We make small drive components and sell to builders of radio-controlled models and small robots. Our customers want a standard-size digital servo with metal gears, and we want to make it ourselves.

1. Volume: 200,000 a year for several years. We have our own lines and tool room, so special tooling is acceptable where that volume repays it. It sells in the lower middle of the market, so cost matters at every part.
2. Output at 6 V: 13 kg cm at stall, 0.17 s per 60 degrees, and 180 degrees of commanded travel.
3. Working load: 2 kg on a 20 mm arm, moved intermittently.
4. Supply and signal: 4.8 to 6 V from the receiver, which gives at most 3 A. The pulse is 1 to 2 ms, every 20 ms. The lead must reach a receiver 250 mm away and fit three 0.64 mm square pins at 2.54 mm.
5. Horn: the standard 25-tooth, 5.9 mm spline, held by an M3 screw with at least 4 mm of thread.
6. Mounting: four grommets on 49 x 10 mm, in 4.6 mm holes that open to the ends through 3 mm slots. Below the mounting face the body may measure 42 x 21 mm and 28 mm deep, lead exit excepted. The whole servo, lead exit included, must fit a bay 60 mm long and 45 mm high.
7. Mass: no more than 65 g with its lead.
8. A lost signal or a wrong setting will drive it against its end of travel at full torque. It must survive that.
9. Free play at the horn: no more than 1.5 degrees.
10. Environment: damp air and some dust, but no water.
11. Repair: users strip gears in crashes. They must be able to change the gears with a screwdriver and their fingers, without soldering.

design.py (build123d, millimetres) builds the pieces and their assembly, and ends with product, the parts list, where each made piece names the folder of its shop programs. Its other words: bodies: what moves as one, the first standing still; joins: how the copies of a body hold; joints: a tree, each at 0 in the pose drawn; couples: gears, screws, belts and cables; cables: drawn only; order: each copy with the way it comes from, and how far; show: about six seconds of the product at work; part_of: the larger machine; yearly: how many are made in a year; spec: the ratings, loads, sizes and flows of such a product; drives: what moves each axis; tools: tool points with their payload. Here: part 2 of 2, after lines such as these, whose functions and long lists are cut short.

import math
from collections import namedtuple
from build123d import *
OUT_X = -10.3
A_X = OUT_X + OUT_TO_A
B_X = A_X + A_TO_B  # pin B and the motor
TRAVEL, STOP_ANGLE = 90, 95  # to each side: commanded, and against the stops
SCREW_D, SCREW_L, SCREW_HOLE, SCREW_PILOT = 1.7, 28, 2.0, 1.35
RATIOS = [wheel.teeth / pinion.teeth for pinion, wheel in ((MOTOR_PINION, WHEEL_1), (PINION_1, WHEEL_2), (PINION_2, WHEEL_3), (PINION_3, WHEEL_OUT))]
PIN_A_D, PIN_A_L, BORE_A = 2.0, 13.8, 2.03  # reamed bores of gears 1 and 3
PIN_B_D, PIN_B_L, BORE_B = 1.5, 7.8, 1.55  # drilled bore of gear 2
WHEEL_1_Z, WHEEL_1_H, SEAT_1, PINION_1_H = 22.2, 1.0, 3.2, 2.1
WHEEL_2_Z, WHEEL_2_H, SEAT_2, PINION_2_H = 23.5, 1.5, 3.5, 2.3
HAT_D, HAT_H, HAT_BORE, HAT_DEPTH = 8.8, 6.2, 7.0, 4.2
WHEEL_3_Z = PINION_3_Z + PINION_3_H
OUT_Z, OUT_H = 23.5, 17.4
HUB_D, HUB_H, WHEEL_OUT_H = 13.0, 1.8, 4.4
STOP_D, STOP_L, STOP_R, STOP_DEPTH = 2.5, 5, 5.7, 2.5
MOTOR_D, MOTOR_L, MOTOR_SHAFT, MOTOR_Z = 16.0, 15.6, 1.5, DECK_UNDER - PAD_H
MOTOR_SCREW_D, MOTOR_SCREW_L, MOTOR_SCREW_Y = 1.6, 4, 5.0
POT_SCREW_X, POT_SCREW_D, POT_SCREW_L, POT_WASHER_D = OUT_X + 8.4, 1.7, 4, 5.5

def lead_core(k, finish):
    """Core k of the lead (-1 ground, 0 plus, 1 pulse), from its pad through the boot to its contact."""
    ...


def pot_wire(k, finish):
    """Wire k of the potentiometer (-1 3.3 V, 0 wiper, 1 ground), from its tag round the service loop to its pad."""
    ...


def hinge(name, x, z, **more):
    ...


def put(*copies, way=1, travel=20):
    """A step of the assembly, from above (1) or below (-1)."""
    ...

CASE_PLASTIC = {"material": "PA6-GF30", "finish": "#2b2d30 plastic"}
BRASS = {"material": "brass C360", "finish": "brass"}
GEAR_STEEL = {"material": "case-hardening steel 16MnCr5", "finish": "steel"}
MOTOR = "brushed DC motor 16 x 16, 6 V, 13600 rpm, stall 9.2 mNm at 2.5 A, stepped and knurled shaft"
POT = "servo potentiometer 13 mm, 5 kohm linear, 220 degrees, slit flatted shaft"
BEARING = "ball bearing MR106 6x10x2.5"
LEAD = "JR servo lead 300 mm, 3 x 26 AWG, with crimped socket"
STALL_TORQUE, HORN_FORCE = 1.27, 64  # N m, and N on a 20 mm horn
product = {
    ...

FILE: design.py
    "pieces": {
        "Middle case": {"folder": "middle_case", **CASE_PLASTIC},
        "Top cover": {"folder": "top_cover", **CASE_PLASTIC},
        "Bottom cover": {"folder": "bottom_cover", **CASE_PLASTIC},
        "Cable boot": {"folder": "cable_boot", "material": "TPE", "finish": "#1f2225 plastic"},
        "Output gear": {"folder": "output_gear", **BRASS},
        "First wheel": {"folder": "first_wheel", "material": "aluminium 7075-T6", "finish": "aluminium"},
        "Second wheel": {"folder": "second_wheel", **BRASS},
        "Third wheel": {"folder": "third_wheel", **GEAR_STEEL},
        "First pinion": {"folder": "first_pinion", **GEAR_STEEL},
        "Second pinion": {"folder": "second_pinion", **GEAR_STEEL},
        "Third pinion": {"folder": "third_pinion", **GEAR_STEEL},
        "Motor pinion": {"folder": "motor_pinion", **BRASS},
        "Pin bush": {"folder": "pin_bush", **BRASS},
        "Control board": {"folder": "control_board", "material": "FR4", "finish": "green"},
        "Long gear pin": {"bought": f"hardened ground needle roller DIN 5402 {PIN_A_D:g}x{PIN_A_L}", "material": "bearing steel 100Cr6", "finish": "steel"},
        "Short gear pin": {"bought": f"hardened ground needle roller DIN 5402 {PIN_B_D:g}x{PIN_B_L}", "material": "bearing steel 100Cr6", "finish": "steel"},
        "Stop pin": {"bought": f"ISO2338 {STOP_D:g}x{STOP_L}"},
        "Bearing inner ring": {"bought": BEARING, "material": "bearing steel 100Cr6", "finish": "steel", "grams": 0.25},
        "Bearing outer ring": {"bought": BEARING, "material": "bearing steel 100Cr6", "finish": "steel", "grams": 0.4},
        "Motor": {"bought": MOTOR, "material": "steel", "finish": "zinc steel", "grams": 15,
                  "threads": [{"male": False, "d": MOTOR_SCREW_D, "pitch": 0.35, "from": [0, k * MOTOR_SCREW_Y, 0], "to": [0, k * MOTOR_SCREW_Y, -3]} for k in (-1, 1)]},
        "Motor shaft": {"bought": MOTOR, "material": "steel", "finish": "steel", "grams": 0.3},  # the armature's mass is counted with the can
        "Potentiometer": {"bought": POT, "material": "PBT-GF30", "finish": "#2f6b4a plastic", "grams": 1.4},
        "Potentiometer shaft": {"bought": POT, "material": "brass", "finish": "brass", "grams": 0.7},
        "Case screw": {"bought": f"TAPPING {SCREW_D}x{SCREW_L}"},
        "Motor screw": {"bought": f"ISO7045 M{MOTOR_SCREW_D}x{MOTOR_SCREW_L}"},  # bought with a thread-locking patch, which no join names
        "Potentiometer screw": {"bought": f"washer-head tapping screw {POT_SCREW_D:g}x{POT_SCREW_L}", "material": "steel", "finish": "zinc steel",
                                "threads": [{"male": True, "d": POT_SCREW_D, "pitch": -0.6, "from": [0, 0, 0], "to": [0, 0, -POT_SCREW_L]}]},
        "Socket housing": {"bought": LEAD, "material": "PBT-GF30", "finish": "#302e2c plastic", "grams": 0.25},
        "Socket contact": {"bought": LEAD, "material": "phosphor bronze", "finish": "gold", "grams": 0.08},
    },
    "bodies": {
        "case": ["Middle case-1"],
        "output": ["Output gear-1", "Stop pin-1", "Bearing outer ring-1", "Bearing inner ring-2", "Potentiometer shaft-1"],
        "third gear": ["Third wheel-1", "Third pinion-1"],
        "second gear": ["Second wheel-1", "Second pinion-1"],
        "first gear": ["First wheel-1", "First pinion-1"],
        "rotor": ["Motor shaft-1", "Motor pinion-1"],
    },
    "joins": [
        ["First pinion-1", "First wheel-1", "press"], ["Second pinion-1", "Second wheel-1", "press"], ["Third pinion-1", "Third wheel-1", "press"],
        ["Motor shaft-1", "Motor pinion-1", "press"], ["Stop pin-1", "Output gear-1", "press"],
        ["Bearing outer ring-1", "Output gear-1", "press"],
        ["Potentiometer shaft-1", "Output gear-1", "press"],  # by the spring of its prongs
        ["Bearing inner ring-2", "Output gear-1", "press"],  # a j5 push fit, which fingers undo to change gear 3
        ["Pin bush-1", "Middle case-1", "press"], ["Pin bush-2", "Top cover-1", "press"],
        ["Control board-1", "Motor-1", "solder"],
        ["Cable boot-1", "Middle case-1", "clamp"], ["Cable boot-1", "Bottom cover-1", "clamp"],  # the case screws squeeze its neck between the two
    ],
    "joints": [
        hinge("output", OUT_X, OUT_Z + HUB_H, range=[-TRAVEL, TRAVEL]),  # the controller's range; the stop pin meets its lugs at STOP_ANGLE
        hinge("third gear", A_X, WHEEL_3_Z), hinge("second gear", B_X, WHEEL_2_Z + HAT_H), hinge("first gear", A_X, WHEEL_1_Z + WHEEL_1_H), hinge("rotor", B_X, MOTOR_Z),
    ],
    # The motor drives the output; the train is listed from the output back
    "couples": [
        {"follows": "third gear", "drive": "output", "ratio": -RATIOS[3], "between": ["Third pinion-1", "Output gear-1"]},
        {"follows": "second gear", "drive": "third gear", "ratio": -RATIOS[2], "between": ["Second pinion-1", "Third wheel-1"]},
        {"follows": "first gear", "drive": "second gear", "ratio": -RATIOS[1], "between": ["First pinion-1", "Second wheel-1"]},
        {"follows": "rotor", "drive": "first gear", "ratio": -RATIOS[0], "between": ["Motor pinion-1", "First wheel-1"]},
    ],
    # 9.2 mNm x 231 x 0.6 gives the stall torque, of which a third is the working load, in intermittent duty; 13600 rpm / 231 gives 353 degrees a second
    "drives": [{"joint": "output", "by": ["Motor-1", "Motor shaft-1"], "rated": 0.42, "peak": STALL_TORQUE, "speed": 353, "brake": False}],
    "tools": [{"on": "Output gear-1", "at": [OUT_X, 0, OUT_Z + OUT_H], "payload_kg": 2}],  # carried 20 mm out on a horn, and listed on the axis
    # Supply: 4.8 to 6 V from the receiver, 0.12 A running free and 2.5 A stalled, on the red and brown cores to J1; it feeds the H-bridge Q1 to Q4 and the regulator U2.
    # Logic: 3.3 V, 10 mA, from U2 to the controller U1 and the potentiometer.
    # Motor: driven forward or back, braked or let coast by that bridge, whose legs are interlocked; its two tags are soldered into the board at M1.
    # Motor current: the shunt R8 gives it to U1's converter, to be chopped at 2.5 A on reversal and cut back in a long stall.
    # U1 is programmed at TP1; its program is left out
    # Potentiometer: three wires to RV1; its wiper goes to U1's converter. Pulse: orange core to J1 and U1. There is no brake, fan or stop button.
    "cables": [lead_core(-1, "#6b3a2c plastic"), lead_core(0, "#dc2a1c plastic"), lead_core(1, "#e39a1c plastic"),
               pot_wire(-1, "red plastic"), pot_wire(0, "white plastic"), pot_wire(1, "black plastic")],
    # The potentiometer goes in with its wires on its tags; their free ends are soldered to the board beside the case, and coil as the board is seated.
    # Socket and boot are on the lead, and the lead on the board, before the board goes in; they are listed singly
    "order": [
        put("Middle case-1"),
        put("Pin bush-1", "Short gear pin-1"),
        put("Potentiometer-1", "Potentiometer shaft-1", way=-1, travel=30),
        put("Potentiometer screw-1", way=-1),
        {"group": "motor", "steps": [put("Motor-1", "Motor shaft-1"), put("Motor pinion-1", travel=5)]},
        put("@motor", way=-1, travel=25),
        put("Motor screw-1", "Motor screw-2"),
        put("Control board-1", way=-1, travel=10),
        put("Cable boot-1", way=-1, travel=10),
        {"group": "gear 1", "steps": [put("First wheel-1"), put("First pinion-1", travel=5)]},
        {"put": ["@gear 1"], "path": [[-0.65, 0, 0], [0, 0, 15]]},
        put("Long gear pin-1"),
        {"group": "gear 2", "steps": [put("Second wheel-1"), put("Second pinion-1", travel=5)]},
        put("@gear 2"),
        {"group": "output shaft", "steps": [put("Output gear-1"), put("Stop pin-1", travel=15), put("Bearing inner ring-1", "Bearing outer ring-1", way=-1, travel=5)]},
        put("@output shaft"),
        {"group": "gear 3", "steps": [put("Third pinion-1"), put("Third wheel-1", travel=5)]},
        put("@gear 3"),
        put("Bearing inner ring-2", "Bearing outer ring-2", travel=12),
        {"group": "cover", "steps": [put("Top cover-1"), put("Pin bush-2", way=-1, travel=12)]},
        put("@cover"),
        put("Bottom cover-1", way=-1, travel=10),
        put(*[f"Case screw-{n}" for n in range(1, 5)], way=-1, travel=32),
        put("Socket housing-1", *[f"Socket contact-{n}" for n in range(1, 4)], travel=10),
    ],
    "show": [{"move": {"output": angle}, "seconds": seconds} for angle, seconds in ((TRAVEL, 1.2), (-TRAVEL, 2), (45, 1.4), (-30, 0.8), (0, 0.6))],
    "spec": {
        "size": [None, None, OUT_Z + OUT_H],
        "grams": 56,
        "volts": 6, "watts": 15,
        "mates": [["Output gear-1", "M3"]],
        "loads": [{"joint": "output", "newton_metres": STALL_TORQUE}, {"on": "Output gear-1", "newtons": HORN_FORCE, "way": [0, 1, 0], "at": [OUT_X, 0, OUT_Z + OUT_H]}],
    },
}
